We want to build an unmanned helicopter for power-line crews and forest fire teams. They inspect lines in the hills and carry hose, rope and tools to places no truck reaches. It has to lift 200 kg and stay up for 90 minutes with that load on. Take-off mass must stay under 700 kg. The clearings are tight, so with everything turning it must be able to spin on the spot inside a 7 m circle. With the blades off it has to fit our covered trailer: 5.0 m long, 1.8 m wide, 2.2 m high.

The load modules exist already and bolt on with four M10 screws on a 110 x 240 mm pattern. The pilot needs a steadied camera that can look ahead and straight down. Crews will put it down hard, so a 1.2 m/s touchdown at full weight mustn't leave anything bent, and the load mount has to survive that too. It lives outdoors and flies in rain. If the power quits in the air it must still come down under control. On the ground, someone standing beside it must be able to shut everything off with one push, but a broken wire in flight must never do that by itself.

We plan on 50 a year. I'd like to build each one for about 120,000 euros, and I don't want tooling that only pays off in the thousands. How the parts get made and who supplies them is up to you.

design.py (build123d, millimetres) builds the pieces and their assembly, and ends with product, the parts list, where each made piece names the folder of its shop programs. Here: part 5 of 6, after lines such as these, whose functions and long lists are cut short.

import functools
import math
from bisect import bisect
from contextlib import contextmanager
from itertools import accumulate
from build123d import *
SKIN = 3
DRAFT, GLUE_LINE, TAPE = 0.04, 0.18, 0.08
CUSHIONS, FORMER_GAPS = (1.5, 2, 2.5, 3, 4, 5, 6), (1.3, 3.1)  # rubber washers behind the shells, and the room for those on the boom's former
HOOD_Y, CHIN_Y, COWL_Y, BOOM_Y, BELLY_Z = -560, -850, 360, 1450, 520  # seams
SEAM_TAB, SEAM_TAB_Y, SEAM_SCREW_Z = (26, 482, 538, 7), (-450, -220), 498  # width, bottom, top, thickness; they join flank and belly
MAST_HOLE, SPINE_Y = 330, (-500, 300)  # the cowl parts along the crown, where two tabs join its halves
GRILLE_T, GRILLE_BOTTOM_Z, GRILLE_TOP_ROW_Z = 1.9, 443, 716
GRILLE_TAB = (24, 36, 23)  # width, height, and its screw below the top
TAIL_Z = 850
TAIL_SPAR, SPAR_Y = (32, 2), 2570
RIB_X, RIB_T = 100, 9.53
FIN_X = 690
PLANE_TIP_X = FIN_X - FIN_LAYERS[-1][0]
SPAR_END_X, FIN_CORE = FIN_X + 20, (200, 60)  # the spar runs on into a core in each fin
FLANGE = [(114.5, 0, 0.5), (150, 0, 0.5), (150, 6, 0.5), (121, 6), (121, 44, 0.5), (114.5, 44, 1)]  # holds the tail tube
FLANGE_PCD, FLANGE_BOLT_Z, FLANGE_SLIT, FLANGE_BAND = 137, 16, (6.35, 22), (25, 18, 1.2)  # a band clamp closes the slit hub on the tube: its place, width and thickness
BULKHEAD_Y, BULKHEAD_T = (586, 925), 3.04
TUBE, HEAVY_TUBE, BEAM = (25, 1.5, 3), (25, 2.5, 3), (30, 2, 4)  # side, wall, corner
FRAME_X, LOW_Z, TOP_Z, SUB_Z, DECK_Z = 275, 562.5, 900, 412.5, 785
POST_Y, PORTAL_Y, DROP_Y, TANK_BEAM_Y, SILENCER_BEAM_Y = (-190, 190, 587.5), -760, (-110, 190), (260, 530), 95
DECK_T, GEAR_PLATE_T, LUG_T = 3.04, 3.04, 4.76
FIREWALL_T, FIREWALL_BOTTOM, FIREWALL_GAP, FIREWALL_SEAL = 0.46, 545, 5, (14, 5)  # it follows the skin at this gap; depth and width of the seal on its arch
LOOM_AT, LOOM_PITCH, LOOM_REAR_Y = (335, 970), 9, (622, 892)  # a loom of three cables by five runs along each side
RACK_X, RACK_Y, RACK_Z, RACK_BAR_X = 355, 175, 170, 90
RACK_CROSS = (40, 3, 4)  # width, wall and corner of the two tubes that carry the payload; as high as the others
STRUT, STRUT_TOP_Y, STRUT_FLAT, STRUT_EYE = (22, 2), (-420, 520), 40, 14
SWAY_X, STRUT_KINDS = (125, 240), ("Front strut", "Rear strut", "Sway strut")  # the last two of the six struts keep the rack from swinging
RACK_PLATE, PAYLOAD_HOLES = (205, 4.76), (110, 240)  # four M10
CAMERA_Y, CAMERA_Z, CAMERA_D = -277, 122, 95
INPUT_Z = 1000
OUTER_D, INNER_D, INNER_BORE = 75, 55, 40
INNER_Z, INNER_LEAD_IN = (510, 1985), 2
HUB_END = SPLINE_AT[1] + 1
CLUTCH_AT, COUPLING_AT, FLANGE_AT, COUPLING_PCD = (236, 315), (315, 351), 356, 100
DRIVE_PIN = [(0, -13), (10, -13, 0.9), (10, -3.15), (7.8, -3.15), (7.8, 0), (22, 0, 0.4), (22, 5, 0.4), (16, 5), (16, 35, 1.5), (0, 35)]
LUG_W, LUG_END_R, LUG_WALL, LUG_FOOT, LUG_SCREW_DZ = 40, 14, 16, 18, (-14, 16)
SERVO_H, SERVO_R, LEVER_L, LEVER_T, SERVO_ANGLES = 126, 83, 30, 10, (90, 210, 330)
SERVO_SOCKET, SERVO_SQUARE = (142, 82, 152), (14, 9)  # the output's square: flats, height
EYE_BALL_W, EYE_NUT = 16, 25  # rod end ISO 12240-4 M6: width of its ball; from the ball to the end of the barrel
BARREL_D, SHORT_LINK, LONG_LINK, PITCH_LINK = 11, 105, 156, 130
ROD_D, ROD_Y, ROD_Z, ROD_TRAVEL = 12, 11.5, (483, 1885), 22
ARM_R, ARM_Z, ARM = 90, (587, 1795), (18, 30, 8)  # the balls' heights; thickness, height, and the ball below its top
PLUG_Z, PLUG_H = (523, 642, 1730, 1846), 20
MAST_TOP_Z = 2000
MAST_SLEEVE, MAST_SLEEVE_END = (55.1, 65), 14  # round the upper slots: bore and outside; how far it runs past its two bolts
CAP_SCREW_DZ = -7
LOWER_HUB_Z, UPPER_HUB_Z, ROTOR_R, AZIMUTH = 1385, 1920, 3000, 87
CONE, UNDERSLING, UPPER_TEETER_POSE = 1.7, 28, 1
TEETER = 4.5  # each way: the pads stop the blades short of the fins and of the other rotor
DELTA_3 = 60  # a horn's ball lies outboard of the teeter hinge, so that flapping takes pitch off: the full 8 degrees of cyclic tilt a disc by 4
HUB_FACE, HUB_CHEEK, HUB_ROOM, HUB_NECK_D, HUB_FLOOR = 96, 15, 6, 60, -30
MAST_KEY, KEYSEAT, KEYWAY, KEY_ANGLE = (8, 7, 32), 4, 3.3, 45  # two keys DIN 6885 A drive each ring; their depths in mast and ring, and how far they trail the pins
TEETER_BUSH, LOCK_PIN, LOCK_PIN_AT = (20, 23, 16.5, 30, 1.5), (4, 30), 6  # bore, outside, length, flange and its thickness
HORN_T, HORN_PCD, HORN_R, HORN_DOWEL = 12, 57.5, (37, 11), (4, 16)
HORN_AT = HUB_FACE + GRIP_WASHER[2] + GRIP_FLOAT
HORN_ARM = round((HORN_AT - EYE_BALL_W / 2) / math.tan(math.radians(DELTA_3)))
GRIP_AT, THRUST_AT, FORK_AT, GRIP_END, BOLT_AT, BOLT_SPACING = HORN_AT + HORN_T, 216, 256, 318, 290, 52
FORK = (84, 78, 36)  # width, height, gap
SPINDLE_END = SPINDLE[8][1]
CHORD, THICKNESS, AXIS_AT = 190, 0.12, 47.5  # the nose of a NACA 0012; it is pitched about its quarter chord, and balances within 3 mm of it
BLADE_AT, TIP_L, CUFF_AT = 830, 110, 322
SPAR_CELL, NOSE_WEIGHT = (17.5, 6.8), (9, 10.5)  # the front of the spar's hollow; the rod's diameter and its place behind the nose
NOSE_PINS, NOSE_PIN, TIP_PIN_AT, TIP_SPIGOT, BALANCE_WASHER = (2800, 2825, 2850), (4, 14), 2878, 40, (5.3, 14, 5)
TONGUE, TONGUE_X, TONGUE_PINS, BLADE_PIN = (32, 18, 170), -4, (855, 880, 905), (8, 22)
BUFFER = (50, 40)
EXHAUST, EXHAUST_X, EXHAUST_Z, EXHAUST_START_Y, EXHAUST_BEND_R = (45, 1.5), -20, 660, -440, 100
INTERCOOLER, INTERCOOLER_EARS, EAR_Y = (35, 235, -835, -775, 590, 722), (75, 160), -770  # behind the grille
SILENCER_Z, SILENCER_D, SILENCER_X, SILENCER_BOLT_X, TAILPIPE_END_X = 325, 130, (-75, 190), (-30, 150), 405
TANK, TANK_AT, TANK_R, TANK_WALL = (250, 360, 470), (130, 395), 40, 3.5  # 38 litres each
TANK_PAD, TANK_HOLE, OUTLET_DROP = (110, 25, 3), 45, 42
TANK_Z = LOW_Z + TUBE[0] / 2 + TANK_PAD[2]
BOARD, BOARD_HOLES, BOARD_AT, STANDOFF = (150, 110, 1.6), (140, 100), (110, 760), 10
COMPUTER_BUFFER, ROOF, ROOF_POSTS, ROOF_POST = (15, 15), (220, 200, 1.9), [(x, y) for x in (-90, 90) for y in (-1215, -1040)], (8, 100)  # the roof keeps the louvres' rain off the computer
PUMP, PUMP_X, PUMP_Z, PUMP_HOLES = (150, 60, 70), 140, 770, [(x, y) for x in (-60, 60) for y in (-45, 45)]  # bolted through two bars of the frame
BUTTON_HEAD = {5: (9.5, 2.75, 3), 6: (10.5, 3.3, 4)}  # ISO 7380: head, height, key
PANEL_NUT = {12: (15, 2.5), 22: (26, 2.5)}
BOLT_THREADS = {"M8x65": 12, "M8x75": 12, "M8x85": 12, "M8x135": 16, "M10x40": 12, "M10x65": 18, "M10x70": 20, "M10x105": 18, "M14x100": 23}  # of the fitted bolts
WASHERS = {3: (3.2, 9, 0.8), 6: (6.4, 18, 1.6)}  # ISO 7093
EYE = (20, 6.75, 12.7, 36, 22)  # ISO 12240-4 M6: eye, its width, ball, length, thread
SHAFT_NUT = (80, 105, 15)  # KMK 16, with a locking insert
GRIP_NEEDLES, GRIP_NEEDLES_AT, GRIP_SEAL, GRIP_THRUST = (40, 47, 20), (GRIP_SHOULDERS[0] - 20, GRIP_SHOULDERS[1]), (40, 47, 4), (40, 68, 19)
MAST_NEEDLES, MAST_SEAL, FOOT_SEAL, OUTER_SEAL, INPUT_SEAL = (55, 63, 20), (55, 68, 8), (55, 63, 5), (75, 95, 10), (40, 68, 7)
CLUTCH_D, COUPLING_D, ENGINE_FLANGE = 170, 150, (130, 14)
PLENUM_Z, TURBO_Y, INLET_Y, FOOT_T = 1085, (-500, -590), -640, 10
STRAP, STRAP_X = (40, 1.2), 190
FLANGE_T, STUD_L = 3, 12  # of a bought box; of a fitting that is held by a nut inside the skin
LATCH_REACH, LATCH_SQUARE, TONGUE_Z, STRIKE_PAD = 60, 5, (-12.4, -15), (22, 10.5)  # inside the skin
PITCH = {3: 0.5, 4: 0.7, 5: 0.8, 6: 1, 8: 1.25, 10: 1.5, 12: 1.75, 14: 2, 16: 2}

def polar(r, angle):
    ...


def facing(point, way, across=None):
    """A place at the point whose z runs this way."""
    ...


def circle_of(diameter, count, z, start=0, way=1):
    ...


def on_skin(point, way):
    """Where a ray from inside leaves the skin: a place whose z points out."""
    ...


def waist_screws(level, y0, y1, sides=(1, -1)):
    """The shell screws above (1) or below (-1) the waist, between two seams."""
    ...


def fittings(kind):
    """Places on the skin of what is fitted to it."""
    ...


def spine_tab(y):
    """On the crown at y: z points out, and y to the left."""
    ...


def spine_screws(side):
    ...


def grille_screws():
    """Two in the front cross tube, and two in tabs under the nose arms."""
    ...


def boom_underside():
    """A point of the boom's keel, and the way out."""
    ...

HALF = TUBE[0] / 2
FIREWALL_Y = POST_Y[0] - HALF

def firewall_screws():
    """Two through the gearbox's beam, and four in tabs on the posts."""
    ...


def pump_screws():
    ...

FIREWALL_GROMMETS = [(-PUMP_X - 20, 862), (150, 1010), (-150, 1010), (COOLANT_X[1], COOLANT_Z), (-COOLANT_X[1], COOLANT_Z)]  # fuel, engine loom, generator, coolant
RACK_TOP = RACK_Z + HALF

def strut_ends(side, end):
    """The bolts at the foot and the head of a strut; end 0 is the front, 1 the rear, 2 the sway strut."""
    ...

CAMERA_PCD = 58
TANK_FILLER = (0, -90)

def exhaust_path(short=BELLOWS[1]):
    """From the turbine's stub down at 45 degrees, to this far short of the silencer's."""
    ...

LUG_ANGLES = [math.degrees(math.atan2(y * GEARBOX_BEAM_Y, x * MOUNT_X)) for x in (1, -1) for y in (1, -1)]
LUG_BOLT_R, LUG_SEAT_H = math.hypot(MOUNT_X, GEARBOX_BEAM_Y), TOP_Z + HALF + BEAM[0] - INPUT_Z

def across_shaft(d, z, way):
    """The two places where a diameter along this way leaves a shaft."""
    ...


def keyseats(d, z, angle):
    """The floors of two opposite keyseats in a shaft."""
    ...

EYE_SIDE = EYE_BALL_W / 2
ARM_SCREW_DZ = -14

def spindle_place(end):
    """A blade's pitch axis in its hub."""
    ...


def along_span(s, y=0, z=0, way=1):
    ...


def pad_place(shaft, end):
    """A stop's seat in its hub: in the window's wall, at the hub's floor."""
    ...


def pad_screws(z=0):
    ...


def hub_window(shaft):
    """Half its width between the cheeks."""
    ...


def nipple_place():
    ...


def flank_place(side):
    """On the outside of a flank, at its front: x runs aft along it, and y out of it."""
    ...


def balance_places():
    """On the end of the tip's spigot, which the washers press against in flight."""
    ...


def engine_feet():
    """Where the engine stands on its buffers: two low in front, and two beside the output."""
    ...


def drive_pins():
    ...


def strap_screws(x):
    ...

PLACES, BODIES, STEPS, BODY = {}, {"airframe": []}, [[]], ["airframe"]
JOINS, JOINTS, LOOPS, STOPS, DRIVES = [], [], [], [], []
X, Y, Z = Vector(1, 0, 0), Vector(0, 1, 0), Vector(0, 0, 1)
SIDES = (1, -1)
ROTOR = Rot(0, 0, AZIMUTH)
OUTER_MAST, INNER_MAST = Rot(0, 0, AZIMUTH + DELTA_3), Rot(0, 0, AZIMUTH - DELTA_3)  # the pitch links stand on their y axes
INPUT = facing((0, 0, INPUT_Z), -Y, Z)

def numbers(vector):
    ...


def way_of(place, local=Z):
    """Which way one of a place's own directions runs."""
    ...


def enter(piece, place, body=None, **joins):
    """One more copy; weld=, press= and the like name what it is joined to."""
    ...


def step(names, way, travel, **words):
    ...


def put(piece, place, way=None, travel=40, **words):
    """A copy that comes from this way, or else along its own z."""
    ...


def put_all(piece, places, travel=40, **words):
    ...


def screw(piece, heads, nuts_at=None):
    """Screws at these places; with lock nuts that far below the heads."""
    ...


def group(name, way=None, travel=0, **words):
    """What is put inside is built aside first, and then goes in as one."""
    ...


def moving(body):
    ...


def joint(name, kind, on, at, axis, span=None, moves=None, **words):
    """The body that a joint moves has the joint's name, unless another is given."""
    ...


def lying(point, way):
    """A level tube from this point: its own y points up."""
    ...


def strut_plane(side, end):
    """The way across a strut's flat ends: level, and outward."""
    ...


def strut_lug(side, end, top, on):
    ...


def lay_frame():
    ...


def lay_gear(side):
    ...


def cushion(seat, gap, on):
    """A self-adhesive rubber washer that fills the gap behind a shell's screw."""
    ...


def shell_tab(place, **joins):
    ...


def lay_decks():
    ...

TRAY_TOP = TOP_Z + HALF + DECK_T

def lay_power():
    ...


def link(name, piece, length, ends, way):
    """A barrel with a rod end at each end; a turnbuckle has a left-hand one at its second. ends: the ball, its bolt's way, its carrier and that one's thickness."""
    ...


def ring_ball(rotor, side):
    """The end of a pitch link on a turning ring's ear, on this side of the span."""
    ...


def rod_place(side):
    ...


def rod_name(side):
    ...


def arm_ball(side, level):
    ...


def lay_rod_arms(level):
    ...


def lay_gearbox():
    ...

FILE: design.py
# ---------------------------------------------------------------- engine bay
def lay_engine_bay():
    front, bars = FIREWALL_Y - FIREWALL_T, FIREWALL_Y + TUBE[0]
    screw("Fitted bolt M10x65", [Rot(0, 0, angle) * Pos(LUG_BOLT_R, 0, INPUT_Z + LUG_SEAT_H + LUG_FOOT) for angle in LUG_ANGLES], LUG_FOOT + BEAM[0])
    with group("firewall", path=[[0, -110, 0], [0, 0, 720]]):
        sheet = put("Firewall", Pos(0, FIREWALL_Y, 0), Y)
        put_all("Grommet", [facing((x, FIREWALL_Y, z), -Y) for x, z in FIREWALL_GROMMETS], 10)
        put_all("Firewall grommet", [facing((side * LOOM_AT[0], FIREWALL_Y, LOOM_AT[1]), -Y) for side in SIDES], 10)
        put("Firewall seal", Pos(0, FIREWALL_Y, 0), travel=60, glue=sheet)
    heads = [facing((x, front, z), -Y) for x, z in firewall_screws()]
    screw("Button screw M5x40", heads[:2], FIREWALL_T + BEAM[0])
    screw("Button screw M5x10", heads[2:])
    for piece, side in zip(("Oil pump", "Fuel pump"), SIDES):  # the fuel keeps to the side that has no tailpipe
        step(enter(piece, lying((side * PUMP_X, bars, PUMP_Z), Y)), None, 0, path=[[side * 35, 0, 0], [0, 32, 0], [side * 400, 0, 0]])
    screw("Button screw M5x40", [facing((x, front, z), -Y) for x, z in pump_screws()], FIREWALL_T + TUBE[0] + FLANGE_T)
    with moving("engine output"):
        put("Clutch", INPUT, travel=70)
        put("Shaft washer", INPUT * Pos(0, 0, HUB_END))
        screw("Cap screw M10x20", [INPUT * Pos(0, 0, HUB_END + 4)])  # with high-strength thread lock
        put("Coupling", INPUT)
        screw("Cap screw M10x40", [INPUT * place for place in circle_of(COUPLING_PCD, 3, COUPLING_AT[1] - 12)])
    put_all("Engine buffer", [Pos(x, y, z - BUFFER[1]) for x, y, z in engine_feet()])
    screw("Fitted bolt M10x40", [facing((x, y, z - BUFFER[1] - BEAM[0]), -Z) for x, y, z in engine_feet()])
    with group("engine", path=[[0, -32, 0], [0, 0, 600]]):
        engine = step([enter("Engine", Pos()), enter("Engine output", INPUT, "engine output")], Z, 40)
        put_all("Drive pin", [INPUT * place for place in drive_pins()], 20, body="engine output")
    screw("Hexagon bolt M10x20", [Pos(x, y, z + FOOT_T) for x, y, z in engine_feet()])
    DRIVES.append({"joint": "lower rotor", "by": engine, "rated": 1490, "peak": 1640, "speed": 3900})  # for both rotors at 650 rpm, less 2.5% lost in the gears
    with group("exhaust", path=[[0, 27, 0], [0, 0, -310]]):
        bellows = put("Bellows", facing(exhaust_path(0)[-1], Z - Y), weld=put("Silencer", Pos()))
        exhaust = put("Exhaust pipe", Pos(), Z - Y, weld=bellows)
        put("Exhaust clamp", lying(exhaust_path()[0], Y), -Y, clamp=exhaust)
        step(enter("Exhaust wrap", Pos()), None, 0, in_place="wound")
    screw("Cap screw M5x35", [Pos(x, SILENCER_BEAM_Y, SUB_Z + HALF) for x in SILENCER_BOLT_X])
    put("Air filter", facing((EXHAUST_X, INLET_Y, EXHAUST_Z), -Y), travel=260, clamp=engine[0])
    put("Intercooler", Pos(), -Y, 150)
    screw("Button screw M5x10", [facing((x, EAR_Y - FLANGE_T, DECK_Z - TUBE[0] - GRILLE_TAB[2]), -Y) for x in INTERCOOLER_EARS])
    put("Grille", Pos(0, CHIN_Y, 0), -Y)
    heads = [facing((x, CHIN_Y - GRILLE_T, z), -Y) for x, z in grille_screws()]
    screw("Button screw M5x35", heads[:2], GRILLE_T + TUBE[0])
    screw("Button screw M5x10", heads[2:])
    for side in SIDES:
        place = Pos(side * TANK_AT[0], TANK_AT[1], TANK_Z) * Rot(0, 0, 90 - 90 * side)
        for k, y in enumerate(TANK_BEAM_Y, 1):
            put("Tank pad", Pos(side * (STRAP_X - STRAP[0] / 2 - TANK_PAD[0] / 2 - 2), y, LOW_Z + HALF), travel=10, glue=f"Cross tube-{k}")
        tank = put("Fuel tank", place, travel=400)
        put("Tank cap" if side > 0 else "Filler neck", place * Pos(*TANK_FILLER, TANK[2]), snap=tank)  # a screw swells each plug
        put("Tank outlet", place * Rot(180, 0, 0), snap=tank)
        step(enter("Tank strap", Pos(side * STRAP_X, 0, 0), tie=tank), None, 0, in_place="tied")
        screw("Button screw M5x35", strap_screws(side * STRAP_X), STRAP[1] + TUBE[0])


# ---------------------------------------------------------------- rotor heads
HUBS = {"lower": (LOWER_HUB_Z, OUTER_D, 5, -1), "upper": (UPPER_HUB_Z, INNER_D, 0, 1)}  # height, shaft, collective as drawn, sense seen from above
PITCH_RANGE = (-10, 18)  # collective -2 to +10, and cyclic 8 each way


def teetered(rotor):
    return UPPER_TEETER_POSE * (rotor == "upper")


def hub_place(rotor):
    return Pos(0, 0, HUBS[rotor][0] + UNDERSLING) * ROTOR * Rot(0, teetered(rotor), 0) * Pos(0, 0, -UNDERSLING)


def drawn_pitch(rotor, end):
    """The blade that a teetered hub lowers gains pitch, and the other loses it."""
    return HUBS[rotor][2] + end * teetered(rotor) * math.tan(math.radians(DELTA_3))


def grip_place(rotor, end):
    sense = HUBS[rotor][3]
    return hub_place(rotor) * spindle_place(end) * along_span(0) * Rot(0, 0, 90 - 90 * sense + sense * drawn_pitch(rotor, end))


def blade_name(rotor, end):
    return f"{rotor} blade {1 if end > 0 else 2}"


def horn_end(rotor, end):
    """The end of a pitch link on a blade's horn."""
    grip = grip_place(rotor, end)
    return (grip * Pos(HORN_ARM, 0, HORN_AT - EYE_SIDE)).position, way_of(grip), blade_name(rotor, end), HORN_T


def lay_head(rotor):
    z, shaft, _, sense = HUBS[rotor]
    place, teeter, stops = hub_place(rotor), f"{rotor} teeter", [end * TEETER - teetered(rotor) for end in SIDES]
    hinge, mast, pads = Pos(0, 0, z + UNDERSLING) * ROTOR, f"{rotor} rotor", []
    put_all("Mast key", [ROTOR * floor for floor in keyseats(shaft, z + UNDERSLING, 90 - sense * KEY_ANGLE)], 15, body=mast)
    with group(f"{rotor} head", Z, MAST_TOP_Z + 40 - z), moving(teeter):
        hub = put(f"{rotor.capitalize()} hub", place)
        put_all("Teeter bush", [place * facing((0, side * hub_window(shaft), UNDERSLING), -Y * side) for side in SIDES], 20, press=hub)
        ring = put(f"{rotor.capitalize()} trunnion ring", hinge, body=mast)
        for end in SIDES:
            seat, grip = place * pad_place(shaft, end), grip_place(rotor, end)
            out, at = way_of(grip), lambda s: grip * Pos(0, 0, s)
            pads.append(put("Teeter pad", seat, -way_of(seat), 20))
            screw("Cap screw M4x25", [seat * spot for spot in pad_screws()])
            put("Grip washer", at(HUB_FACE))
            with group(blade_name(rotor, end) + " grip", out, 90), moving(blade_name(rotor, end)):
                fork = put("Blade grip", grip)
                for s, way, travel in zip(GRIP_NEEDLES_AT, (-out, out), (40, 135)):
                    put("Grip needle bearing", at(s), way, travel, press=fork)
                put_all("Horn dowel", [grip * spot * Pos(0, 0, -HORN_DOWEL[1] / 2) for spot in circle_of(HORN_PCD, 2, GRIP_AT, 90, -1)], 20, press=fork)
                put("Grip seal", at(GRIP_AT + GRIP_SEAL[2] + 0.5) * Rot(180, 0, 0), press=fork)
                put("Grease nipple", grip * nipple_place(), travel=15)
                step([enter("Thrust bearing outer ring", at(THRUST_AT)), enter("Thrust bearing inner ring", at(THRUST_AT + 5), teeter)], out, 115)
                put("Pitch horn", at(HORN_AT), -out)
                screw("Cap screw M5x16", [grip * spot for spot in circle_of(HORN_PCD, 4, HORN_AT + 5.5, 45, -1)])
            with group(blade_name(rotor, end) + " spindle", out, 260):
                put("Spindle", grip)
                put("Spindle O-ring", at(SPINDLE_END - 3.7), travel=10)
            put("Cap screw M16x200", at(SPINDLE_END), travel=285)  # the blade's root stands 1 mm from its head, so that it cannot back out
            joint(blade_name(rotor, end), "hinge", teeter, place.position, out * sense, [round(pitch - drawn_pitch(rotor, end), 1) for pitch in PITCH_RANGE])
    with moving(mast):
        for side in SIDES:
            pin = put("Trunnion pin", hinge * facing((0, side * shaft / 2, 0), Y * side, Z))
            put("Lock pin", hinge * Pos(0, side * (shaft / 2 + LOCK_PIN_AT), -LOCK_PIN[1] / 2), press=[ring, pin])
    joint(teeter, "hinge", mast, hinge.position, way_of(place, Y), stops[::-1], holds_by="load")
    STOPS.extend({"joint": teeter, "at": angle, "between": [pad, "Outer shaft-1" if rotor == "lower" else "Inner shaft-1"]} for angle, pad in zip(stops, pads))


def lay_blade(rotor, end):
    grip, sense, name = grip_place(rotor, end), HUBS[rotor][3], blade_name(rotor, end)
    pins = lambda x, stations, size: [grip * facing((x, -size[1] / 2, s), Y) for s in stations]
    with moving(name):
        with group(name + " aside", way_of(grip), 70):
            root = put("Blade root", grip)
            step(enter("Blade cuff", grip, overmould=root), None, 0, in_place="poured")
            spar = put("Blade spar", grip, travel=180, glue=root)
            put_all("Blade dowel", pins(TONGUE_X, TONGUE_PINS, BLADE_PIN), 30, press=root)
            weight = put("Nose weight", grip, travel=ROTOR_R - BLADE_AT, glue=spar)
            put_all("Nose pin", pins(AXIS_AT - NOSE_WEIGHT[1], NOSE_PINS, NOSE_PIN), 30, press=weight)
            upper, lower = (grip * Pos(0, 0, (BLADE_AT + ROTOR_R - TIP_L) / 2) * flank_place(side) for side in SIDES)
            first = put("Blade skin", upper, way_of(upper, Y), glue=[spar, root])
            core = put("Blade afterbody", grip, way_of(grip, -Y), glue=first)
            put("Blade skin", lower, way_of(lower, Y), glue=[spar, root, core])
            with group(name + " tip", way_of(grip), 60):
                put("Blade tip", grip, glue=spar)
                put_all("Balance washer", [grip * spot for spot in balance_places()], 10)
                put_all("Tapping screw", [grip * spot * Pos(0, 0, BALANCE_WASHER[2]) for spot in balance_places()], 25)
            put_all("Blade dowel", pins(TONGUE_X, [TIP_PIN_AT], BLADE_PIN), 30, press=spar)
        screw("Fitted bolt M14x100", [grip * facing((s * BOLT_SPACING / 2, sense * FORK[1] / 2, BOLT_AT), Y * sense, Z) for s in SIDES], FORK[1])


def lay_heads():
    lay_head("lower")
    for end in SIDES:
        link(f"lower pitch link {1 if end > 0 else 2}", "Turnbuckle", PITCH_LINK, [ring_ball("lower", -end), horn_end("lower", end)], way_of(ROTOR, Y) * -end)
    with moving("upper rotor"):
        put("Mast sleeve", INNER_MAST, travel=MAST_TOP_Z - PLUG_Z[2] + MAST_SLEEVE_END)
        screw("Fitted bolt M8x75", [INNER_MAST * facing((MAST_SLEEVE[1] / 2, 0, z), X, Z) for z in PLUG_Z[2:]], MAST_SLEEVE[1])
    lay_rod_arms(1)
    for side in SIDES:
        rod_body, place = rod_name(side), rod_place(side)
        with moving(rod_body):
            put("Control rod", place * Pos(0, ROD_Y, 0), travel=1520)
            low, high = (place * facing((0, INNER_D / 2 + 4, z + ARM_SCREW_DZ), Y) for z in ARM_Z)
            step(enter("Cap screw M5x25", low), None, 0, path=[numbers(way_of(low) * 30), [0, 0, -110], [math.copysign(800, way_of(low).X), 0, 0]])
            screw("Cap screw M5x25", [high])
        joint(rod_body, "slide", "upper rotor", (place * Pos(0, ROD_Y, INPUT_Z)).position, Z, [-ROD_TRAVEL, ROD_TRAVEL])
    lay_head("upper")
    for side in SIDES:
        link(f"upper pitch link {1 if side > 0 else 2}", "Turnbuckle", PITCH_LINK, [arm_ball(side, 1), horn_end("upper", side)], way_of(ROTOR, Y) * side)
    with moving("upper rotor"):
        put("Mast cap", INNER_MAST * Pos(0, 0, INNER_Z[1]))
        screw("Button screw M5x16", [INNER_MAST * place for place in across_shaft(INNER_D, INNER_Z[1] + CAP_SCREW_DZ, X)])


# ---------------------------------------------------------------- tail, shells and rack
def lay_tail():
    for y in BULKHEAD_Y:
        place = lying((0, y + BULKHEAD_T, TAIL_Z), Y)
        flange = put("Tail flange", place)
        screw("Button screw M6x20", [place * spot for spot in circle_of(FLANGE_PCD, 4, -BULKHEAD_T, 45, -1)], FLANGE[2][1] + BULKHEAD_T)  # smooth heads toward the tanks
        put("Band clamp", place * Pos(0, 0, FLANGE_BAND[0]), travel=25, clamp=flange)
    with group("tail", Y, 400):
        tube = put("Tail tube", lying((0, 0, TAIL_Z), Y), Z)
        former = put("Boom former", Pos(), Y, 1200, glue=tube)
        for place, gap in zip(fittings("ring top") + fittings("ring bottom"), FORMER_GAPS):
            cushion(place * Pos(0, 0, -SKIN - gap), gap, former)
        tail_block = put("Tail block", Pos(), Y, 90, glue=tube)
        spar = put("Tail spar", facing((0, SPAR_Y, TAIL_Z), X), travel=SPAR_END_X + 100, glue=tail_block)
        skins = []
        for side, piece in zip(SIDES, ("Left boom skin", "Right boom skin")):
            out, half = X * side, Pos(0, 0, TAIL_Z) * Rot(0, 90 - 90 * side, 0)
            skins.append(put(piece, Pos(), out, SPAR_END_X + 10, glue=[former, tail_block, *skins]))
            ribs = [put("Plane rib", half * Pos(x, 0, 0), out, SPAR_END_X + 10 - x, glue=spar) for x in (RIB_X, PLANE_TIP_X - RIB_T)]
            first = put("Plane skin a", half, glue=ribs)
            put("Plane skin b", half, way_of(half, -Z), glue=[*ribs, first])
            fin, hand = Pos(side * FIN_X, 0, 0), "Left" if side > 0 else "Right"
            inner = put(f"{hand} inner fin skin", fin, out, 60, glue=ribs[1])
            core = put("Fin core", fin, out, 60, glue=[spar, inner])
            put(f"{hand} fin skin", fin, out, glue=[core, inner])
        put("Boom bumper", facing(*boom_underside()), glue=skins)
    screw("Fitted bolt M8x135", [facing((FLANGE[3][0] / 2, y + BULKHEAD_T + FLANGE_BOLT_Z, TAIL_Z), X, Y) for y in BULKHEAD_Y], FLANGE[3][0])


def panel_nut(place, d=12, flat=False):
    """Inside the skin; where that is curved, the nut's corners bite into it."""
    out, reach = way_of(place), PANEL_NUT[d][0] / math.sqrt(3)
    corners_in = [(place * Pos(*polar(reach, 60 * k), -20)).position for k in range(6)]
    sag = 0 if flat else max((place.position - on_skin(tuple(p), tuple(out)).position).dot(out) for p in corners_in)
    put(f"Panel nut M{d}", place * Pos(0, 0, 0.04 - SKIN - sag) * Rot(180, 0, 0), travel=45)


def fit(piece, places, d=12):
    """Fittings that are held by a nut inside the skin."""
    for place in places:
        put(piece, place * Pos(0, 0, 0.04 * (piece == "Altimeter")), travel=50)
        panel_nut(place, d, piece == "Satellite antenna")


def latch_place(kind, side):
    """x points toward the shell that the tongue reaches under."""
    place = fittings(kind)[side < 0]
    return place * Rot(0, 0, 0 if way_of(place, X).Y * place.position.Y > 0 else 180)


def latch(kind, side):
    """A quarter turn frees the cowl's edge from the next shell."""
    place, name = latch_place(kind, side), f"{'left' if side > 0 else 'right'} {kind}"
    unit = step([enter("Latch", place), enter("Latch spindle", place, name)], way_of(place), 40)
    panel_nut(place)
    under = place * facing((0, 0, TONGUE_Z[1]), -Z)
    with moving(name):
        put("Latch tongue", place, way_of(under), 20)
        put("Washer M3", under, travel=10)
        screw("Cap screw M3x6", [under * Pos(0, 0, WASHERS[3][2])])
    joint(name, "hinge", "airframe", place.position, way_of(place), [0, 90], holds_by=unit)


def strike_pads(kind, on):
    for place in (latch_place(kind, side) for side in SIDES):
        spot = on_skin(tuple((place * Pos(LATCH_REACH, 0, -30)).position), tuple(way_of(place)))
        put("Strike pad", spot * facing((0, 0, -SKIN - TAPE), -Z), travel=20, glue=on)


def shell_screws(places):
    """Each head stands on its edge where the skin slopes."""
    heads = []
    for place in places:
        way = way_of(place)
        slope = math.radians(way_of(on_skin(tuple(place.position - way * 30), tuple(way))).get_angle(way))
        heads.append(place * Pos(0, 0, BUTTON_HEAD[5][0] / 2 * math.tan(slope)))
    screw("Button screw M5x16", heads)


def lay_rack():
    with group("rack", path=[[0, 0, -45], [0, -900, 0]]):
        sides = [put("Rack side", lying((RACK_X, -RACK_Y - TUBE[0], RACK_Z), Y), Z)]
        crosses = [put("Rack cross", lying((HALF - RACK_X, end * RACK_Y, RACK_Z), X), Z, weld=sides[0]) for end in SIDES]
        sides.append(put("Rack side", lying((-RACK_X, -RACK_Y - TUBE[0], RACK_Z), Y), Z, weld=crosses))
        bars = [put("Rack bar", lying((side * RACK_BAR_X, RACK_CROSS[0] / 2 - RACK_Y, RACK_Z), Y), Z, weld=crosses) for side in SIDES]
        put("Rack plate", Pos(0, 0, RACK_TOP), weld=bars + crosses)
        for side, tube in zip(SIDES, sides):
            for end, on in enumerate((tube, tube, crosses[0])):
                strut_lug(side, end, 0, on)
        middle = Pos(0, CAMERA_Y, CAMERA_Z)
        base, yoke, ball = step([enter("Camera base", middle), enter("Camera yoke", middle, "camera pan"), enter("Camera ball", middle, "camera tilt")], -Y, 100)
        screw("Button screw M5x10", [Pos(0, CAMERA_Y, 0) * place for place in circle_of(CAMERA_PCD, 3, RACK_TOP + RACK_PLATE[1], 90)])
    joint("camera pan", "hinge", "airframe", middle.position, Z, [-170, 170])
    joint("camera tilt", "hinge", "camera pan", middle.position, X, [-20, 100])
    DRIVES.extend({"joint": name, "by": by, "rated": 0.3, "peak": 0.6, "speed": 60} for name, by in (("camera pan", [base, yoke]), ("camera tilt", [yoke, ball])))


def strut_bolt(side, end, top):
    across = strut_plane(side, end)
    head = facing(strut_ends(side, end)[top] + across * STRUT[1], across, Z)
    screw("Hexagon bolt M8x20", [head])
    over_belly = [[0, -75, 6], [side * 400, 0, 0]] * (top and not end)
    step(enter("Lock nut M8", head * Pos(0, 0, -2 * STRUT[1] - LUG_T) * Rot(180, 0, 0)), None, 0, path=[numbers(across * -16), *over_belly])


def lay_struts():
    for side in SIDES:
        for end, piece in enumerate(STRUT_KINDS):
            foot, head = strut_ends(side, end)
            put(piece, facing(foot, head - foot, strut_plane(side, end)), (foot - head).normalized(), 200)
            strut_bolt(side, end, 1)
    lay_rack()
    for side in SIDES:
        for end in range(len(STRUT_KINDS)):
            strut_bolt(side, end, 0)


def lay_cowl():
    for side, piece in zip(SIDES, ("Left cowl", "Right cowl")):
        with group(piece.lower(), X * side + Z * 0.1, 300):
            put(piece, Pos())
            for kind in ("hood latch", "rear latch"):
                latch(kind, side)
            if side > 0:
                fit("Blister", fittings("cowl blister"))
                for k, (place, head) in enumerate(zip(map(spine_tab, SPINE_Y), spine_screws(side)), 1):
                    with group(f"spine tab {k}", -Z, 30):
                        shell_tab(place)
                    shell_screws([head])
        shell_screws(waist_screws(1, HOOD_Y, COWL_Y, [side]))
    shell_screws(spine_screws(-1))


def lay_shells():
    with group("belly", -Z, 100):
        put("Belly", Pos())
        for piece, kind in (("Radome", "radome"), ("Rod antenna", "rod"), ("Altimeter", "altimeter")):
            fit(piece, fittings(kind))
        tabs = [put("Seam tab", Pos(0, y, 0) * Rot(0, 0, 90 - 90 * side), Z - X * side) for y in SEAM_TAB_Y for side in SIDES]
        put_all("Tapping screw", [place * Pos(0, 0, 0.15) for place in fittings("seam")], 25)
    shell_screws(fittings("pan"))
    lay_struts()
    for side, piece in zip(SIDES, ("Left flank", "Right flank")):
        with group(piece.lower(), X * side + Z * 0.2, 130):
            put(piece, Pos(), glue=tabs[side < 0::2])
            fit("Service socket", [fittings("plug")[side < 0]])
            fit("Stop switch" if side > 0 else "Key switch", [fittings("switch")[side < 0]], 22)
        shell_screws(waist_screws(-1, CHIN_Y, COWL_Y, [side]))
    put("Chin", Pos(), -Y - Z * 0.3, 500)
    shell_screws(waist_screws(-1, -1700, CHIN_Y))
    with group("rear pan", path=[[0, 0, -110], [0, 700, 0]]):
        put("Rear pan", Pos())
        fit("Vent outlet", fittings("vent"))
    shell_screws(waist_screws(-1, COWL_Y, BOOM_Y))
    with group("rear cowl", Z, 450):
        strike_pads("rear latch", put("Rear cowl", Pos()))
    shell_screws(waist_screws(1, COWL_Y, BOOM_Y))
    put_all("Tapping screw", fittings("ring top") + fittings("ring bottom"), 25)
    with group("hood", Z, 450):
        strike_pads("hood latch", put("Hood", Pos()))
        fit("Satellite antenna", fittings("satellite"))
        fit("Whip antenna", fittings("whip"))
        fit("Blister", fittings("hood blister"))
        fit("Marker light", fittings("marker"))
    shell_screws(waist_screws(1, -1700, HOOD_Y))


def lay_out():
    lay_frame()
    for side in SIDES:
        lay_gear(side)
    with group("gearbox", Z, 480):
        lay_gearbox()
    lay_tail()
    lay_engine_bay()
    lay_decks()
    lay_power()
    lay_heads()
    lay_cowl()
    lay_shells()
    for rotor in HUBS:
        for end in SIDES:
            lay_blade(rotor, end)


# ================================================================ the product
RED, GEAR_GREY, FRAME_GREY, BLADE_GREY = "#e0201a paint", "#62665f paint", "#33363a paint", "#37393c paint"
STEEL, ALLOY, GEAR_STEEL, AL_6061, AL_7075, AL_SHEET = "structural steel S355", "alloy steel 42CrMo4", "case-hardening steel 16MnCr5", "aluminium 6061-T6", "aluminium 7075-T6", "aluminium 5052-H32"  # 42CrMo4 is bought quenched and tempered
MADE = [
    ("ABS V0", RED, "Hood, Left cowl, Right cowl, Chin, Left flank, Right flank, Belly"),  # flame-retardant round the engine
    ("ABS", RED, "Rear cowl, Rear pan, Left boom skin, Right boom skin, Left fin skin, Right fin skin, Left inner fin skin, Right inner fin skin, Plane skin a, Plane skin b"),
    ("PA12", "grey plastic", "Boom former, Tail block, Fin core, Board cover, Seam tab"),
    ("PA12", BLADE_GREY, "Blade tip"),
    ("foam", "#37393c plastic", "Blade cuff, Blade afterbody"),
    (AL_SHEET, RED, "Grille"),
    (AL_SHEET, "aluminium", "Waist rail, Nose deck, Shell tab, Power tray, Plane rib, Rain roof"),
    (STEEL, GEAR_GREY, "Skid, Side rail, Foot brace, Rail brace, Axle boss, Skid lug"),
    (ALLOY, GEAR_GREY, "Leg a, Leg b, Arch sleeve"),
    (STEEL, FRAME_GREY, "Lower longeron, Upper longeron, Post, Portal post, Drop post, Diagonal, Front diagonal, Cross tube, Firewall bar, Silencer bar, Sub bar, Mount beam, Firewall beam, "
                        "Engine beam, Engine bearer, Mount boss, Tube sleeve, Beam sleeve, Portal beam, Outrigger, Nose arm, Pan post, Grille tab, Loom guide, Tall loom guide, Bulkhead, Gear plate, Leg collar, "
                        "Strut lug, Front strut, Rear strut, Sway strut, Rack side, Rack cross, Rack bar, Rack plate"),
    (STEEL, "dark grey paint", "Tail tube, Tail spar"),
    ("stainless steel 304", "stainless steel", "Firewall, Exhaust pipe"),
    ("HDPE", "#e8e4d8 plastic", "Fuel tank"),
    ("FR4", "green plastic", "Power board"),
    (GEAR_STEEL, "bright steel", "Crown gear, Pinion shaft, Spindle"),
    (ALLOY, "bright steel", "Outer shaft, Drive sleeve, Bearing spacer, Drive pin"),
    (ALLOY, "#c9b45c paint", "Lower hub, Upper hub"),
    (AL_6061, "aluminium", "Tail flange, Radiator post, Gear case, Gear cover, Input housing, Mast cap"),
    (AL_7075, "aluminium", "Gearbox lug, Swash guide, Fixed ring, Ball cap, Turning ring, Drive collar, Scissor arm, Scissor link, Guide link, Servo lever, Rod arm, Mast sleeve, Blade grip, Pitch horn, Blade root"),
    ("stainless steel 303", "stainless steel", "Link barrel, Long barrel"),
    (ALLOY, "nickel", "Control rod, Inner shaft, Trunnion pin, Lower trunnion ring, Upper trunnion ring"),
    ("phosphor bronze", "bronze", "Swash ball"),
    ("acetal (POM)", "white plastic", "Rod guide, Teeter pad"),
    (AL_6061, BLADE_GREY, "Blade spar"),
    (AL_SHEET, BLADE_GREY, "Blade skin"),
    ("brass C360", "brass", "Nose weight"),
]
STANDARDS = {"Cap screw": "ISO4762", "Button screw": "ISO7380", "Hexagon bolt": "ISO4017", "Lock nut": "ISO10511"}  # a screw that has no lock nut goes in with a sealing threadlocker


def thread(d, start, end, male=True, pitch=None):
    return {"male": male, "d": d, "pitch": pitch or PITCH[d], "from": numbers(start), "to": numbers(end)}


def taps(places, d, depth):
    return [thread(d, place.position, (place * Pos(0, 0, -depth)).position, False) for place in places]


def bought(name, material, finish, grams, threads=None, **words):
    return {"bought": name, "material": material, "finish": finish, "grams": grams, **({"threads": threads} if threads else {}), **words}


def fasteners():
    """The entries of the screws, bolts and nuts, from their names."""
    entries = {}
    for piece in PLACES:
        kind, _, size = piece.rpartition(" ")
        if kind in STANDARDS:
            entries[piece] = {"bought": f"{STANDARDS[kind]} {size}"}
        elif kind == "Fitted bolt":
            d, length = map(int, size[1:].split("x"))
            run = BOLT_THREADS[size]
            entries[piece] = bought(f"close-tolerance hexagon bolt {size}, short thread, 10.9", "steel", "zinc steel", round(0.0062 * d * d * (length + 1.9 * d)), [thread(d, (0, 0, run - length), (0, 0, -length))])
    return entries


def bearing(kind, name, grams, inner=0.35):
    return {f"{kind} {ring} ring": bought(name, "bearing steel", "bright steel", round(grams * share)) for ring, share in (("inner", inner), ("outer", 1 - inner))}

def bought_pieces():
    fitting = lambda d=12, pitch=1: [thread(d, (0, 0, 0), (0, 0, -STUD_L), True, pitch)]
    probe = lambda name, grams: bought(f"{name}, with a captive sealing ring", "stainless steel", "stainless steel", grams, fitting(12, 1.5))
    seal = lambda size, grams: bought("rotary shaft seal {} x {} x {}, type A, FKM".format(*size), "rubber", "black rubber", grams)
    clip = lambda name, grams: bought(name, "spring steel", "blackened steel", grams)
    engine = ("turbocharged flat-four petrol motor 104 kW at 5,800 rpm, 115 kW for take-off, with 2.54 reduction gear, starter with solenoid, 28 V 70 A generator, controller, "
              "oil cooler, expansion tank with pressure cap, and blankets on turbine and manifolds")
    servo = "redundant brushless servo actuator 28 V 6 A, 30 N m, 150 deg/s, with a driver on two CAN buses and 14-bit encoder"
    camera = "stabilised ball camera 95 mm with pan and tilt motors, 28 V 15 W"
    rod_end, left_rod_end = (f"rod end ISO 12240-4 M6, male, {hand}-hand, with two spacers" for hand in ("right", "left"))
    eye = lambda name: bought(name, "steel", "zinc steel", 14, [thread(6, (0, 0, EYE[4] - EYE[3]), (0, 0, -EYE[3]))])
    quarter_turn = "flush quarter-turn latch 45 x 45 with a spring detent and a stop at each end"
    return {
        **fasteners(),
        **bearing("Mast bearing", "angular contact ball bearing 71916 AC, 80 x 110 x 16", 370), **bearing("Input bearing", "ball bearing 6008, 40 x 68 x 15", 190),
        **bearing("Swash bearing", "sealed ball bearing 61828, 140 x 175 x 18", 850), **bearing("Thrust bearing", "cylindrical roller thrust bearing 81208, 40 x 68 x 19", 250, 0.66),
        "Mast needle bearing": bought("drawn cup needle bearing HK5520, 55 x 63 x 20", "bearing steel", "bright steel", 78),
        "Grip needle bearing": bought("drawn cup needle bearing HK4020, 40 x 47 x 20", "bearing steel", "bright steel", 51),
        "Teeter bush": bought("flanged composite bush 20 x 23 x 16.5, steel-backed PTFE", "steel", "bronze", 16), "Hinge bush": bought("wrapped composite bush 8 x 10 x 12, steel-backed PTFE", "steel", "bronze", 2.4),
        "Lock pin": bought("spring pin ISO 8752 4 x 30", "stainless steel", "stainless steel", 1.9), "Balance washer": bought("brass balance washer 5.3 x 14, chosen from 1 to 9 thick", "brass", "brass", 5.6),
        "Mast key": bought("parallel key DIN6885 A 8 x 7 x 32, steel C45", "steel C45", "bright steel", 13.3),
        "Grease nipple": bought("grease nipple DIN 71412 A M6", "steel", "zinc steel", 3, [thread(6, (0, 0, 0), (0, 0, -5.5))]),
        "Grip washer": bought("PTFE-lined thrust washer 40.2 x 48 x 1.5", "steel", "bronze", 6),
        "Shaft washer": bought("shaft end washer 10.5 x 48 x 4", "steel", "zinc steel", 54), "Lever washer": bought("hardened shaft end washer 6.4 x 22 x 4", "steel", "blackened steel", 11),
        "Mast seal": seal(MAST_SEAL, 22), "Foot seal": seal(FOOT_SEAL, 8), "Outer seal": seal(OUTER_SEAL, 48), "Input seal": seal(INPUT_SEAL, 34), "Grip seal": seal(GRIP_SEAL, 3),
        "Cover O-ring": {"bought": "ORING 270x3.5"}, "Sleeve O-ring": {"bought": "ORING 54x2"}, "Guide O-ring": {"bought": "ORING 110x2"}, "Input O-ring": {"bought": "ORING 80x2"},
        "Spindle O-ring": {"bought": "ORING 65x2"},
        **{f"Washer M{d}": bought("large washer ISO 7093, {} x {} x {}".format(*size), "steel", "zinc steel", round(d ** 3 / 78, 1)) for d, size in WASHERS.items()},
        "Input circlip": clip("shaft circlip DIN 471 40 x 1.75", 6), "Guide circlip": clip("shaft circlip DIN 471 85 x 3", 39), "Swash circlip": clip("bore circlip DIN 472 175 x 4", 140),
        "Shaft nut": bought("self-locking shaft nut KMK16, M80 x 2", "steel", "blackened steel", 400, [thread(80, (0, 0, 0), (0, 0, SHAFT_NUT[2]), False, 2)]),
        "Mesh shim": bought("shim ring DIN 988 80 x 100, chosen from 0.3 to 0.8 thick", "steel", "bright steel", 11), "Crown dowel": {"bought": "ISO2338 10x18"},
        "Blade dowel": {"bought": "ISO2338 8x22"}, "Nose pin": {"bought": "ISO2338 4x14"}, "Horn dowel": {"bought": "ISO2338 4x16"}, "Jam nut": {"bought": "ISO4035 M6"}, "Tapping screw": {"bought": "TAPPING 4.8x19"},
        "Shoulder screw 8x16": bought("shoulder screw 8 x 16, M6, ISO 7379, 12.9, with a locking patch", "steel", "blackened steel", 13.5, [thread(6, (0, 0, 0), (0, 0, -11))]),
        "Shoulder screw 10x30": bought("shoulder screw 10 x 30, M8, ISO 7379, 12.9", "steel", "blackened steel", 32, [thread(8, (0, 0, 0), (0, 0, -13))]),
        "Standoff": bought("hexagon standoff M3 x 10, female-female, brass", "brass", "brass", 1.8, [thread(3, (0, 0, 0), (0, 0, STANDOFF), False)]),
        **{f"Panel nut M{d}": bought(f"hex lock nut M{d}x1", "brass", "nickel", round(d / 5.5, 1), [thread(d, (0, 0, 0), (0, 0, height), False, 1)]) for d, (_, height) in PANEL_NUT.items()},
        "Rod end eye": eye(rod_end), "Rod end ball": bought(rod_end, "bearing steel", "chrome", 7), "Left-hand eye": eye(left_rod_end), "Left-hand ball": bought(left_rod_end, "bearing steel", "chrome", 7),
        "Left-hand jam nut": bought("thin nut M6, left-hand", "steel", "zinc steel", 1.4, [thread(6, (0, 0, 0), (0, 0, 3), False)]),
        "Turnbuckle": bought("hexagon turnbuckle 80 long, M6 right-hand and left-hand", "steel", "zinc steel", 37, [thread(6, (0, 0, EYE_NUT - PITCH_LINK / 2), (0, 0, PITCH_LINK / 2 - EYE_NUT), False)]),
        **{f"Cushion {t} mm": bought(f"self-adhesive EPDM rubber washer 5.3 x 10 x {t}", "rubber", "black rubber", round(0.07 * t, 1)) for t in CUSHIONS},
        "Skid plug": bought("ribbed rubber end plug for tube dia. 40 x 2", "rubber", "dark grey plastic", 18),
        "Wheel": bought("solid wheel 75 x 28, bore 10, plain bearing, 100 kg", "PA6", "#2c2e2c plastic", 110),
        "Grommet": bought("silicone grommet for a 36 mm hole", "silicone", "black rubber", 4), "Loom grommet": bought("silicone grommet for a 62 mm hole", "silicone", "black rubber", 11),
        "Lead grommet": bought("slit silicone grommet for a 54 x 30 window and three leads of 5 to 7 mm", "silicone", "black rubber", 9),
        "Supply grommet": bought("slit silicone grommet for a 50 x 30 window and four leads of 5 to 7 mm", "silicone", "black rubber", 8),
        "Firewall grommet": bought("silicone grommet for a 62 mm hole in thin sheet", "silicone", "black rubber", 8), "Firewall seal": bought("fireproof silicone edge seal 13 x 5, 1.4 m", "silicone", "black rubber", 95),
        "Leg plug": bought("ribbed rubber cone plug for tube dia. 40 x 3", "rubber", "dark grey plastic", 24), "Boom bumper": bought("self-adhesive rubber bumper 22 x 10.5", "rubber", "black rubber", 4.2),
        "Band clamp": bought("T-bolt band clamp 121 x 18", "stainless steel", "stainless steel", 95), "Exhaust clamp": bought("stepped exhaust band clamp 50 / 45", "stainless steel", "stainless steel", 70),
        "Bellows": bought("exhaust bellows 45 x 120 with a liner and weld ends", "stainless steel 304", "#4a4034 paint", 240),
        "Air filter": bought("pleated air filter 100 x 180 with a 50 mm rubber neck and its hose clamp", "rubber", "black rubber", 350),
        "Intercooler": bought("intercooler 200 x 132 x 60 with a fan 28 V 40 W", "aluminium", "aluminium", 1500),
        "Exhaust wrap": bought("basalt fabric exhaust tape 50 mm, to 1,000 C", "fabric", "#3a362e fabric", 350, flexible=True),
        "Engine": bought(engine, "aluminium", "dark grey paint", 83000), "Engine output": bought(engine, "steel", "bright steel", 2000, taps(drive_pins(), 10, ENGINE_FLANGE[1])),
        "Clutch": bought("centrifugal clutch with sprag freewheel, 600 N m, involute spline bore of 26 teeth, module 1.25", "steel", "blackened steel", 6500, taps(circle_of(COUPLING_PCD, 3, CLUTCH_AT[1]), 10, 22)),
        "Coupling": bought("plug-in flexible coupling 150 mm, 600 N m, steel bushes in rubber", "steel", "black rubber", 1400),
        "Engine buffer": bought("fail-safe silicone buffer mount 50 x 40 M10 with interlocking plates, two tapped holes, to 200 C", "silicone", "black rubber", 190, taps([Pos(0, 0, BUFFER[1]), facing((0, 0, 0), -Z)], 10, 13)),
        "Silencer": bought("exhaust silencer 130 mm with tailpipe and hangers", "stainless steel 304", "#4a4034 paint", 3200, taps([Pos(x, SILENCER_BEAM_Y, SUB_Z - HALF) for x in SILENCER_BOLT_X], 5, 12)),
        "Radiator": bought("coolant and oil radiator 500 x 380 x 60 with a guarded fan 350 mm, 28 V 450 W", "aluminium", "black paint", 8500),
        "Computer buffer": bought("silicone buffer mount 15 x 15 M4, two tapped holes", "silicone", "black rubber", 7, taps([Pos(0, 0, COMPUTER_BUFFER[1]), facing((0, 0, 0), -Z)], 4, 5.5)),
        "Roof post": bought("hexagon standoff M5 x 100, female-female, aluminium", "aluminium", "aluminium", 11, [thread(5, (0, 0, 0), (0, 0, ROOF_POST[1]), False)]),
        "Servo case": bought(servo, "aluminium", "black paint", 1450), "Servo output": bought(servo, "steel", "bright steel", 50, taps([Pos(0, 0, SERVO_SQUARE[1])], 6, 13)),
        "Breather": probe("gearbox filler plug with breather, M12 x 1.5", 40), "Chip detector": probe("magnetic chip detector with oil outlet, M12 x 1.5", 50),
        "Speed pickup": probe("Hall speed pickup M12 x 1.5, 12 V", 45), "Oil thermometer": probe("Pt100 temperature probe M12 x 1.5", 35),
        "Oil inlet": probe("oil hose fitting with a 1.2 mm restrictor, M12 x 1.5", 30), "Oil jet": probe("oil spray jet with two 1.2 mm holes, M12 x 1.5", 45),
        "Drain plug": probe("magnetic drain plug M12 x 1.5", 25), "Level glass": probe("oil level sight plug M12 x 1.5", 20),
        "Fuel pump": bought("twin fuel pump with filter, 28 V 110 W", "aluminium", "aluminium", 1500), "Oil pump": bought("gear oil pump with filter, 28 V 60 W", "aluminium", "aluminium", 1300),
        "Tank cap": bought("tank cap with an expanding NBR plug 45 mm, roll-over vent and level sender", "aluminium", "black paint", 220),
        "Filler neck": bought("filler neck 174 mm with an expanding NBR plug 45 mm, sealed cap, spill cup and roll-over vent", "aluminium", "black paint", 380),
        "Tank outlet": bought("tank outlet with an expanding NBR plug 45 mm, strainer, two hose stubs and a drain valve", "aluminium", "black paint", 140),
        "Tank pad": bought("self-adhesive NBR rubber strip 110 x 25 x 3", "rubber", "black rubber", 10), "Vent outlet": bought("fuel vent outlet with a flame gauze, M12 barrel", "aluminium", "black paint", 5, fitting()),
        "Marker light": bought("amber LED marker light 12 V 1 W, M12 stud", "PC", "#e89a1c plastic", 6, fitting()),
        "Tank strap": bought("webbing strap 40 mm with buckle and two eyelets", "webbing", "black fabric", 220, flexible=True),
        "Battery": bought("LiFePO4 battery 25.6 V 30 Ah with protection and thermistor", "ABS", "black plastic", 7500),
        "Contactor": bought("two-pole latching contactor 28 V 200 A in a sealed box, with fuses of 150 A, 80 A, 2 x 40 A, 25 A and 2 A", "PA6", "black plastic", 900),
        "Flight computer": bought("flight computer with three inertial units and satellite receiver, sealed plugs, 28 V 25 W", "aluminium", "dark grey paint", 1400),
        "Radio": bought("two-band data-link radio, 12 V 20 W", "aluminium", "aluminium", 450),
        "Satellite antenna": bought("satellite antenna 75 mm, M12 stud", "ASA", "white plastic", 130, fitting()), "Radome": bought("data-link antenna in a radome 118 mm, M12 stud", "ASA", "#9a9d98 plastic", 650, fitting()),
        "Rod antenna": bought("rod antenna 165 mm, M12 stud", "ASA", "black plastic", 70, fitting()), "Whip antenna": bought("whip antenna 135 mm on a swivel foot, M12 stud", "ASA", "#222426 plastic", 90, fitting()),
        "Altimeter": bought("radar altimeter 100 mm, 12 V 3 W, M12 stud", "ASA", "#2a2c2e plastic", 280, fitting()),
        "Latch": bought(quarter_turn, "zinc", "#26282a paint", 40, fitting()), "Latch spindle": bought(quarter_turn, "zinc", "#26282a paint", 12, taps([facing((0, 0, TONGUE_Z[1]), -Z)], 3, 8)),
        "Latch tongue": bought("latch tongue 60 mm with a 5 mm square", "steel", "zinc steel", 22), "Strike pad": bought("self-adhesive rubber bumper 22 x 10.5", "rubber", "black rubber", 4.2),
        "Key switch": bought("panel key switch 22 mm, 3 positions, spring return, 2 NO, 28 V 3 A", "zinc", "black paint", 70, fitting(22)),
        "Stop switch": bought("shrouded emergency stop button 22 mm, 1 NO and 1 NC, 28 V 5 A", "PA6", "black plastic", 60, fitting(22)),
        "Service socket": bought("capped service socket, M12 barrel", "PA6", "white plastic", 25, fitting()), "Blister": bought("LED position light 12 V 2 W with a plug, M12 stud", "PC", "#e0201a plastic", 25, fitting()),
        "Camera base": bought(camera, "aluminium", "dark grey paint", 120, taps(circle_of(CAMERA_PCD, 3, RACK_TOP - CAMERA_Z, 90), 5, 7)),
        "Camera yoke": bought(camera, "aluminium", "#55585a paint", 200), "Camera ball": bought(camera, "aluminium", "#55585a paint", 330),
    }


def made_pieces():
    pieces = {name: {"folder": name.lower().replace(" ", "_"), "material": material, "finish": finish} for material, finish, names in MADE for name in names.split(", ")}
    pieces["Drive pin"]["threads"] = [thread(10, (0, 0, DRIVE_PIN[2][1]), (0, 0, DRIVE_PIN[1][1]))]
    return pieces


def controls(collective, cyclic=0, yaw=0):
    """The six servo angles for these blade angles. Cyclic tilts both discs forward, yaw gives one rotor more pitch than the other; the upper rotor's swashplate hangs upside down."""
    angles = {}
    for rotor, (_, _, drawn, sense) in HUBS.items():
        for k, around in enumerate(SERVO_ANGLES, 1):
            rise = polar(HORN_ARM, collective + sense * yaw - drawn + polar(cyclic, around)[1])[1]
            angles[f"{rotor} servo {k}"] = round(-sense * math.degrees(math.asin(rise / LEVER_L)))
    return angles


PORT_Z = TRAY_TOP + STANDOFF + BOARD[2] + 7


def cable(d, points, finish="black rubber"):
    """Straights between the points, with bends of three and a half diameters."""
    points = [Vector(p) for p in points]
    ways = [(b - a).normalized() for a, b in zip(points, points[1:])]
    through = [(points[0], ways[0])]
    for corner, before, after in zip(points[1:], ways, ways[1:]):
        back = 3.5 * d * math.tan(math.radians(before.get_angle(after)) / 2)
        through += [(corner - before * back, before), (corner + after * back, after)] if back > 0.5 else []
    return {"d": d, "finish": finish, "through": [["airframe", numbers(p), numbers(way)] for p, way in [*through, (points[-1], ways[-1])]]}


def lead(place, reach=STUD_L, clear=25):
    """Inward from a fitting on the skin."""
    return [(place * Pos(0, 0, -z)).position for z in (reach, reach + clear)]
